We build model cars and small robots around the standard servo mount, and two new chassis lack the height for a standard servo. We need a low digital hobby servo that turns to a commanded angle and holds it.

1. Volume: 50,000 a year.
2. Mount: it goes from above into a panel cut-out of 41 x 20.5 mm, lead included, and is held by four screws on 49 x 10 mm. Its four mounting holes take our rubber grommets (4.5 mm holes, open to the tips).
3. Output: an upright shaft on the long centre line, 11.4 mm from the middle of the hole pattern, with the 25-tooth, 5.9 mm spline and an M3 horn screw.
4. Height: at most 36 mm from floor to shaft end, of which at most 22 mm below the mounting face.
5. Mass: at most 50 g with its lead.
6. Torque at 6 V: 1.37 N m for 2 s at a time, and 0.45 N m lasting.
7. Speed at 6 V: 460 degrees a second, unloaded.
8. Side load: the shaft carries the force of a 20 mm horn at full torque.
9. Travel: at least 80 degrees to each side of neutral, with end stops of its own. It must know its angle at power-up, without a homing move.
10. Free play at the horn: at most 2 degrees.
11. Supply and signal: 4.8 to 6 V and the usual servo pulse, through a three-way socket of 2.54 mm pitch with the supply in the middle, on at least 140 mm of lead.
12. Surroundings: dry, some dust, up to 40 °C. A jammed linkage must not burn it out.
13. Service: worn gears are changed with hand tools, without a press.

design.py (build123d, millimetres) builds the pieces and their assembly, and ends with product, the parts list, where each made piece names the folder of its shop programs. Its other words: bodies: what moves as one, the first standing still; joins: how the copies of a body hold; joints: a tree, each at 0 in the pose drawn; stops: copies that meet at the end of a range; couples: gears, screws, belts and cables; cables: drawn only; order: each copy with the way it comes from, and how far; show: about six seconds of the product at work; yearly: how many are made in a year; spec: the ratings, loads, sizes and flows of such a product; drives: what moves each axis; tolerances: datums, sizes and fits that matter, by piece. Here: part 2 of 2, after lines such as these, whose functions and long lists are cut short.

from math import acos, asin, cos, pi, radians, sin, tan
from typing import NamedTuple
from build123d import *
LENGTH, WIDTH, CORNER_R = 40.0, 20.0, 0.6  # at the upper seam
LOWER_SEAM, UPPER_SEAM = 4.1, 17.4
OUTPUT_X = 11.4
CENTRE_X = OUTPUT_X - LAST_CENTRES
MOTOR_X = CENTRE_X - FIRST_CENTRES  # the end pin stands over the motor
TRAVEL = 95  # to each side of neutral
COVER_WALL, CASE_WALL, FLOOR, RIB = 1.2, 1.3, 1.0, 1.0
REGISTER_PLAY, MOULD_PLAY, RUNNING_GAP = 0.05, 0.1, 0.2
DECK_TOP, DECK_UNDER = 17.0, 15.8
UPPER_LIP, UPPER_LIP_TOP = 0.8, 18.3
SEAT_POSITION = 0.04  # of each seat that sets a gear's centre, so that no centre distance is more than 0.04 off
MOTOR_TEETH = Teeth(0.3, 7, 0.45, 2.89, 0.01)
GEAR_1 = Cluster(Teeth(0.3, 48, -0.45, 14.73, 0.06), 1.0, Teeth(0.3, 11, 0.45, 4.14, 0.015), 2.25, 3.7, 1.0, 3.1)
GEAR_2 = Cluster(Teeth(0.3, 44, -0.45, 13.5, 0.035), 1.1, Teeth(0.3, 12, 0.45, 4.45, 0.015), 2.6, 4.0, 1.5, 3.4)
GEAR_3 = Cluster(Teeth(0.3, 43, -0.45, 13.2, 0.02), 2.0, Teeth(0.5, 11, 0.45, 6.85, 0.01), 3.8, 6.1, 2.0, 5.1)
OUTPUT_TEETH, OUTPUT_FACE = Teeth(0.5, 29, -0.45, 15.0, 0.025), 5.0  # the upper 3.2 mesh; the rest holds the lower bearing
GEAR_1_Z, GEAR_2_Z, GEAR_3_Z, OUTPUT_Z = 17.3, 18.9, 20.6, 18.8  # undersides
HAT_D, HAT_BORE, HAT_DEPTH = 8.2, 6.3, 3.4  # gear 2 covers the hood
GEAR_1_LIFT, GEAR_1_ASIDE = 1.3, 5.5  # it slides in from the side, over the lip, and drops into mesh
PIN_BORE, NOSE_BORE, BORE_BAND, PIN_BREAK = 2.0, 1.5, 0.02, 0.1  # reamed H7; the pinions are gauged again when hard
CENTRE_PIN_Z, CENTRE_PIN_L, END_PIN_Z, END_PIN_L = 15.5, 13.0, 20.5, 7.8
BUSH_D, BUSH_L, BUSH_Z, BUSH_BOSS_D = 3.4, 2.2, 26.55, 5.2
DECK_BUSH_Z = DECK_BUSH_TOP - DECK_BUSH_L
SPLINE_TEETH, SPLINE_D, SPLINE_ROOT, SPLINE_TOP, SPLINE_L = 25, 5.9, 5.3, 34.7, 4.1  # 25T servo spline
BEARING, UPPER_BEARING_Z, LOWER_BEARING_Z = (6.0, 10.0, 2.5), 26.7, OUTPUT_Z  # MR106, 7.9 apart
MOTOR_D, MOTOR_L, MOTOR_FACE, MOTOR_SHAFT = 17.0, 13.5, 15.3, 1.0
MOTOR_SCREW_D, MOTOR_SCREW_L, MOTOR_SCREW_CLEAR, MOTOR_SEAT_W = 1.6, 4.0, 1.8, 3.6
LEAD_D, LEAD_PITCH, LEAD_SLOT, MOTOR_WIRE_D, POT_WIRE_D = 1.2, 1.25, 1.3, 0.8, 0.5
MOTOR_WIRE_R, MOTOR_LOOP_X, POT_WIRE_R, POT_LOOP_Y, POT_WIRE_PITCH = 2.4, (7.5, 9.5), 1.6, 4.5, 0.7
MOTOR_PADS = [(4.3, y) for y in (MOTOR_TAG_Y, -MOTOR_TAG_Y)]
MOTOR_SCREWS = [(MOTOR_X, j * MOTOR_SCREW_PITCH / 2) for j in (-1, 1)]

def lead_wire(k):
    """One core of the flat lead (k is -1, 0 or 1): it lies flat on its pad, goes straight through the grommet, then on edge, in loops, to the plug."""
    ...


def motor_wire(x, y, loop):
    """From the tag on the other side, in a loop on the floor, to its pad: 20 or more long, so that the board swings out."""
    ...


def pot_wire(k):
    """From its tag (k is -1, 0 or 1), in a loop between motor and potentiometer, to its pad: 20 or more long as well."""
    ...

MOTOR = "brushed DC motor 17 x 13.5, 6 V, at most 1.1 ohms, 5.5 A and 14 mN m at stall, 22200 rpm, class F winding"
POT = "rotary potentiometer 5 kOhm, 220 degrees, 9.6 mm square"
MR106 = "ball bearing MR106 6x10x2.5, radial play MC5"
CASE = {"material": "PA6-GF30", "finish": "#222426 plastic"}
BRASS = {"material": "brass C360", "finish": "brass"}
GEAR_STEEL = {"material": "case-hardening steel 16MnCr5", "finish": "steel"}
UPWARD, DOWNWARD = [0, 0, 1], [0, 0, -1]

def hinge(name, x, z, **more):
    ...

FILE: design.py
def register(wall):
    """The upper seam, and a side and an end of the lip or of the wall that takes it."""
    z = (UPPER_SEAM + UPPER_LIP_TOP) / 2
    return [[0, (WIDTH - wall) / 2, UPPER_SEAM], [0, WIDTH / 2 - wall, z], [wall - LENGTH / 2, 0, z]]


def put(copies, way, travel):
    return {"put": copies, "from": way, "travel": travel}


product = {
    "name": "Low-profile digital hobby servo",
    "yearly": 50000,
    "pieces": {
        "Top cover": {"folder": "top_cover", **CASE},
        "Middle case": {"folder": "middle_case", **CASE},
        "Bottom cover": {"folder": "bottom_cover", **CASE},
        "Label": {"folder": "label", "material": "PET", "finish": "black plastic"},
        "Output gear": {"folder": "output_gear", "material": GEAR_STEEL["material"], "finish": "nickel"},
        "Motor pinion": {"folder": "motor_pinion", **BRASS},
        "First wheel": {"folder": "first_wheel", **BRASS},
        "First pinion": {"folder": "first_pinion", **GEAR_STEEL},
        "Second wheel": {"folder": "second_wheel", **GEAR_STEEL},
        "Second pinion": {"folder": "second_pinion", **GEAR_STEEL},
        "Third wheel": {"folder": "third_wheel", **GEAR_STEEL},
        "Third pinion": {"folder": "third_pinion", **GEAR_STEEL},
        "Centre pin": {"folder": "centre_pin", "material": "bearing steel 100Cr6", "finish": "steel"},
        "Pin bush": {"folder": "pin_bush", **BRASS},
        "Deck bush": {"folder": "deck_bush", **BRASS},
        "Drive key": {"folder": "drive_key", "material": "PA6", "finish": "white plastic"},
        "Control board": {"folder": "control_board", "material": "FR4", "finish": "green"},
        "Insulating pad": {"folder": "insulating_pad", "material": "rubber NBR", "finish": "black rubber"},
        "Potentiometer clamp": {"folder": "pot_clamp", "material": "galvanised steel DX51D", "finish": "zinc steel"},
        "Grommet": {"folder": "grommet", "material": "rubber NBR", "finish": "black rubber"},
        "Motor stator": {"bought": MOTOR, "material": "steel", "finish": "zinc steel", "grams": 10.0, "threads": [
            {"male": False, "d": MOTOR_SCREW_D, "pitch": 0.35, "from": [0, y, 0], "to": [0, y, -3]} for _, y in MOTOR_SCREWS]},
        "Motor rotor": {"bought": MOTOR, "material": "steel", "finish": "steel", "grams": 4.6},
        "Potentiometer": {"bought": POT, "material": "PBT-GF30", "finish": "black plastic", "grams": 0.9},
        "Potentiometer shaft": {"bought": POT, "material": "brass", "finish": "brass", "grams": 0.4},
        "Upper bearing inner ring": {"bought": MR106, "material": "bearing steel 100Cr6", "finish": "steel", "grams": 0.2},
        "Upper bearing outer ring": {"bought": MR106, "material": "bearing steel 100Cr6", "finish": "steel", "grams": 0.4},
        "Lower bearing inner ring": {"bought": MR106, "material": "bearing steel 100Cr6", "finish": "steel", "grams": 0.2},
        "Lower bearing outer ring": {"bought": MR106, "material": "bearing steel 100Cr6", "finish": "steel", "grams": 0.4},
        "End pin": {"bought": f"hardened needle roller DIN 5402 2 x {END_PIN_L:g}, sort -8/-10", "material": "bearing steel 100Cr6", "finish": "steel"},
        "Case screw": {"bought": "TAPPING 1.8x22"},
        "Motor screw": {"bought": "ISO7045 M1.6x4"},
        "Clamp screw": {"bought": "TAPPING 1.8x5"},
        "Plug": {"bought": "JR servo plug, 3 crimp contacts at 2.54, 7.4 V 3 A", "material": "PA6", "finish": "black plastic", "grams": 0.6},
    },
    "bodies": {
        "case": ["Middle case-1"],
        "output": ["Output gear-1", "Drive key-1", "Potentiometer shaft-1", "Upper bearing inner ring-1", "Lower bearing outer ring-1"],
        "third gear": ["Third wheel-1", "Third pinion-1"],
        "second gear": ["Second wheel-1", "Second pinion-1"],
        "first gear": ["First wheel-1", "First pinion-1"],
        "rotor": ["Motor rotor-1", "Motor pinion-1"],
    },
    "joins": [
        ["Motor pinion-1", "Motor rotor-1", "press"],
        ["First pinion-1", "First wheel-1", "press"],
        ["Second pinion-1", "Second wheel-1", "press"],
        ["Third pinion-1", "Third wheel-1", "press"],
        # The light fits in plastic only centre their pieces; shoulders and floors shut each of them in.
        ["Deck bush-1", "Middle case-1", "press"],
        ["End pin-1", "Middle case-1", "press"],
        ["Pin bush-1", "Top cover-1", "press"],
        ["Pin bush-2", "Top cover-1", "press"],
        ["Upper bearing outer ring-1", "Top cover-1", "press"],
        ["Upper bearing inner ring-1", "Output gear-1", "press"],  # a push fit, which slides off with the cover
        ["Lower bearing outer ring-1", "Output gear-1", "press"],
        ["Potentiometer-1", "Middle case-1", "press"],
        ["Drive key-1", "Output gear-1", "press"],
        ["Drive key-1", "Potentiometer shaft-1", "press"],
        ["Motor screw-1", "Motor stator-1", "glue"],  # screwed in with removable thread lock
        ["Motor screw-2", "Motor stator-1", "glue"],  # screwed in with removable thread lock
        ["Label-1", "Top cover-1", "glue"],
        ["Insulating pad-1", "Potentiometer-1", "glue"],
    ],
    "joints": [
        hinge("output", OUTPUT_X, UPPER_BEARING_Z, range=[-TRAVEL, TRAVEL]),  # from stop to stop; the controller keeps within 90
        hinge("third gear", CENTRE_X, GEAR_3_Z + GEAR_3.pinion_face),
        hinge("second gear", MOTOR_X, GEAR_2_Z + HAT_DEPTH + GEAR_2.spigot_l),
        hinge("first gear", CENTRE_X, GEAR_1_Z + GEAR_1.spigot_l),
        hinge("rotor", MOTOR_X, MOTOR_FACE),
    ],
    "stops": [{"joint": "output", "at": at, "between": ["Output gear-1", "Top cover-1"]} for at in (-TRAVEL, TRAVEL)],
    "couples": [
        {"follows": "third gear", "drive": "output", "ratio": -OUTPUT_TEETH.count / GEAR_3.pinion.count, "between": ["Third pinion-1", "Output gear-1"]},
        {"follows": "second gear", "drive": "third gear", "ratio": -GEAR_3.wheel.count / GEAR_2.pinion.count, "between": ["Second pinion-1", "Third wheel-1"]},
        {"follows": "first gear", "drive": "second gear", "ratio": -GEAR_2.wheel.count / GEAR_1.pinion.count, "between": ["First pinion-1", "Second wheel-1"]},
        {"follows": "rotor", "drive": "first gear", "ratio": -GEAR_1.wheel.count / MOTOR_TEETH.count, "between": ["Motor pinion-1", "First wheel-1"]},
    ],
    # 259 : 1 at 74 %, and 2.57 mN m an ampere: the 2.78 A to which the controller holds the cold motor give 1.37 N m at stall.
    # 0.45 N m take 0.91 A, or 1 A with warm magnets: 1.1 W in a cold winding of 1.1 ohms, which settles 89 K above the room at 60 K/W.
    # 22200 rpm gives 0.12 s for 60 degrees.
    "drives": [{"joint": "output", "by": ["Motor stator-1", "Motor rotor-1"], "rated": 0.45, "peak": 1.37, "speed": 460, "brake": False}],
    # Rails: VBAT, 4.8 to 6 V and up to 3 A at stall (4.6 A within a pulse), from the receiver through the plug and the red and brown cores (24 AWG) to J1;
    #   +3V3, 10 mA, from regulator U2, for controller U1 and the potentiometer.
    # Motor: H-bridge Q1 to Q4 (5 A), two wires from the pads M1. Potentiometer: analogue input of U1, three wires to the pads RV1.
    # Stall protection: U1 reads the motor's current at shunt R11, holds it to 2.78 A, and cuts it back to 0.94 A after 3 s of overload.
    #   As U1's own temperature sensor warms, these limits rise to 3 A and 1 A.
    "cables": [
        *[{"d": LEAD_D, "finish": f"{colour} plastic", "through": lead_wire(k)} for k, colour in zip((-1, 0, 1), ("orange", "red", "brown"))],
        *[{"d": MOTOR_WIRE_D, "finish": f"{colour} plastic", "through": motor_wire(*at, loop)} for at, loop, colour in zip(MOTOR_PADS, MOTOR_LOOP_X, ("red", "black"))],
        *[{"d": POT_WIRE_D, "finish": f"{colour} plastic", "through": pot_wire(k)} for k, colour in zip((-1, 0, 1), ("red", "yellow", "green"))],
    ],
    "order": [
        {"put": ["Middle case-1"]},
        put(["Deck bush-1", "End pin-1"], UPWARD, 12),
        # Motor, potentiometer and lead are soldered to the board on the bench; it hangs aside on its wires until their screws are in.
        {"group": "motor", "steps": [{"put": ["Motor stator-1", "Motor rotor-1"]}, put(["Motor pinion-1"], UPWARD, 5)]},
        put(["@motor"], DOWNWARD, 20),
        put(["Motor screw-1", "Motor screw-2"], UPWARD, 10),
        put(["Potentiometer-1", "Potentiometer shaft-1"], DOWNWARD, 25),
        put(["Insulating pad-1"], DOWNWARD, 12),
        put(["Potentiometer clamp-1"], DOWNWARD, 12),
        put(["Clamp screw-1", "Clamp screw-2"], DOWNWARD, 16),
        put(["Control board-1"], DOWNWARD, 8),
        put(["Grommet-1"], DOWNWARD, 8),
        put(["Plug-1"], [0, 1, 0], 10),
        {"group": "first gear", "steps": [{"put": ["First wheel-1"]}, put(["First pinion-1"], UPWARD, 4)]},
        {"put": ["@first gear"], "path": [[0, 0, GEAR_1_LIFT], [0, -GEAR_1_ASIDE, 0], [0, 0, 12]]},  # held by its pinion until the pin is in
        put(["Centre pin-1"], UPWARD, 14),
        {"group": "output", "steps": [
            {"put": ["Output gear-1"]},
            put(["Drive key-1"], DOWNWARD, 6),
            put(["Lower bearing inner ring-1", "Lower bearing outer ring-1"], DOWNWARD, 4)]},
        put(["@output"], UPWARD, 12),  # the bearing slides on; a neutral pulse has set the blade square to the post's flat
        {"group": "second gear", "steps": [{"put": ["Second wheel-1"]}, put(["Second pinion-1"], UPWARD, 4)]},
        put(["@second gear"], UPWARD, 14),
        {"group": "third gear", "steps": [{"put": ["Third wheel-1"]}, put(["Third pinion-1"], DOWNWARD, 4)]},
        put(["@third gear"], UPWARD, 16),  # teeth and pins are greased now
        {"group": "cover", "steps": [
            {"put": ["Top cover-1"]},
            put(["Pin bush-1", "Pin bush-2"], DOWNWARD, 14),
            put(["Upper bearing inner ring-1", "Upper bearing outer ring-1"], DOWNWARD, 14)]},
        put(["@cover"], UPWARD, 20),
        put(["Bottom cover-1"], DOWNWARD, 8),
        put([f"Case screw-{n}" for n in (1, 2, 3, 4)], DOWNWARD, 25),
        put(["Label-1"], UPWARD, 8),
    ],
    "show": [
        {"move": {"output": 90}, "seconds": 1.2},
        {"move": {"output": -90}, "seconds": 2.0},
        {"move": {"output": 45}, "seconds": 1.2},
        {"move": {"output": -45}, "seconds": 0.8},
        {"move": {"output": 0}, "seconds": 0.8},
    ],
    "tolerances": {  # The seats are formed by ground core pins, which are tuned on first shots; each lot is gauged.
        "Middle case": {"datums": register(COVER_WALL + REGISTER_PLAY), "features": [{"at": at, "position": SEAT_POSITION} for at in (
            [OUTPUT_X + BEARING[0] / 2, 0, LOWER_BEARING_Z + 1], [CENTRE_X, 0, DECK_BUSH_Z + 0.7], [MOTOR_X, 0, END_PIN_Z + 0.8], [MOTOR_X, 0, DECK_UNDER])]},
        "Top cover": {"datums": register(COVER_WALL), "features": [{"at": [x, 0, BUSH_Z + 1], "position": SEAT_POSITION} for x in (OUTPUT_X, CENTRE_X, MOTOR_X)]},
        **{f"{nth} pinion": {"features": [{"at": [0, 0, 1], "size": [0, BORE_BAND]}]} for nth in ("First", "Second", "Third")},
    },
    "spec": {
        "grams": 47,  # with the wires and the grease, which are no pieces
        "volts": 6,
        "loads": [  # at stall, and what a horn of 20 then puts on the spline
            {"joint": "output", "newton_metres": 1.37},
            {"on": "Output gear-1", "newtons": 69, "way": [0, 1, 0], "at": [OUTPUT_X, 0, SPLINE_TOP - SPLINE_L / 2]}],
        "mates": [["Output gear-1", "M3"]],
    },
}
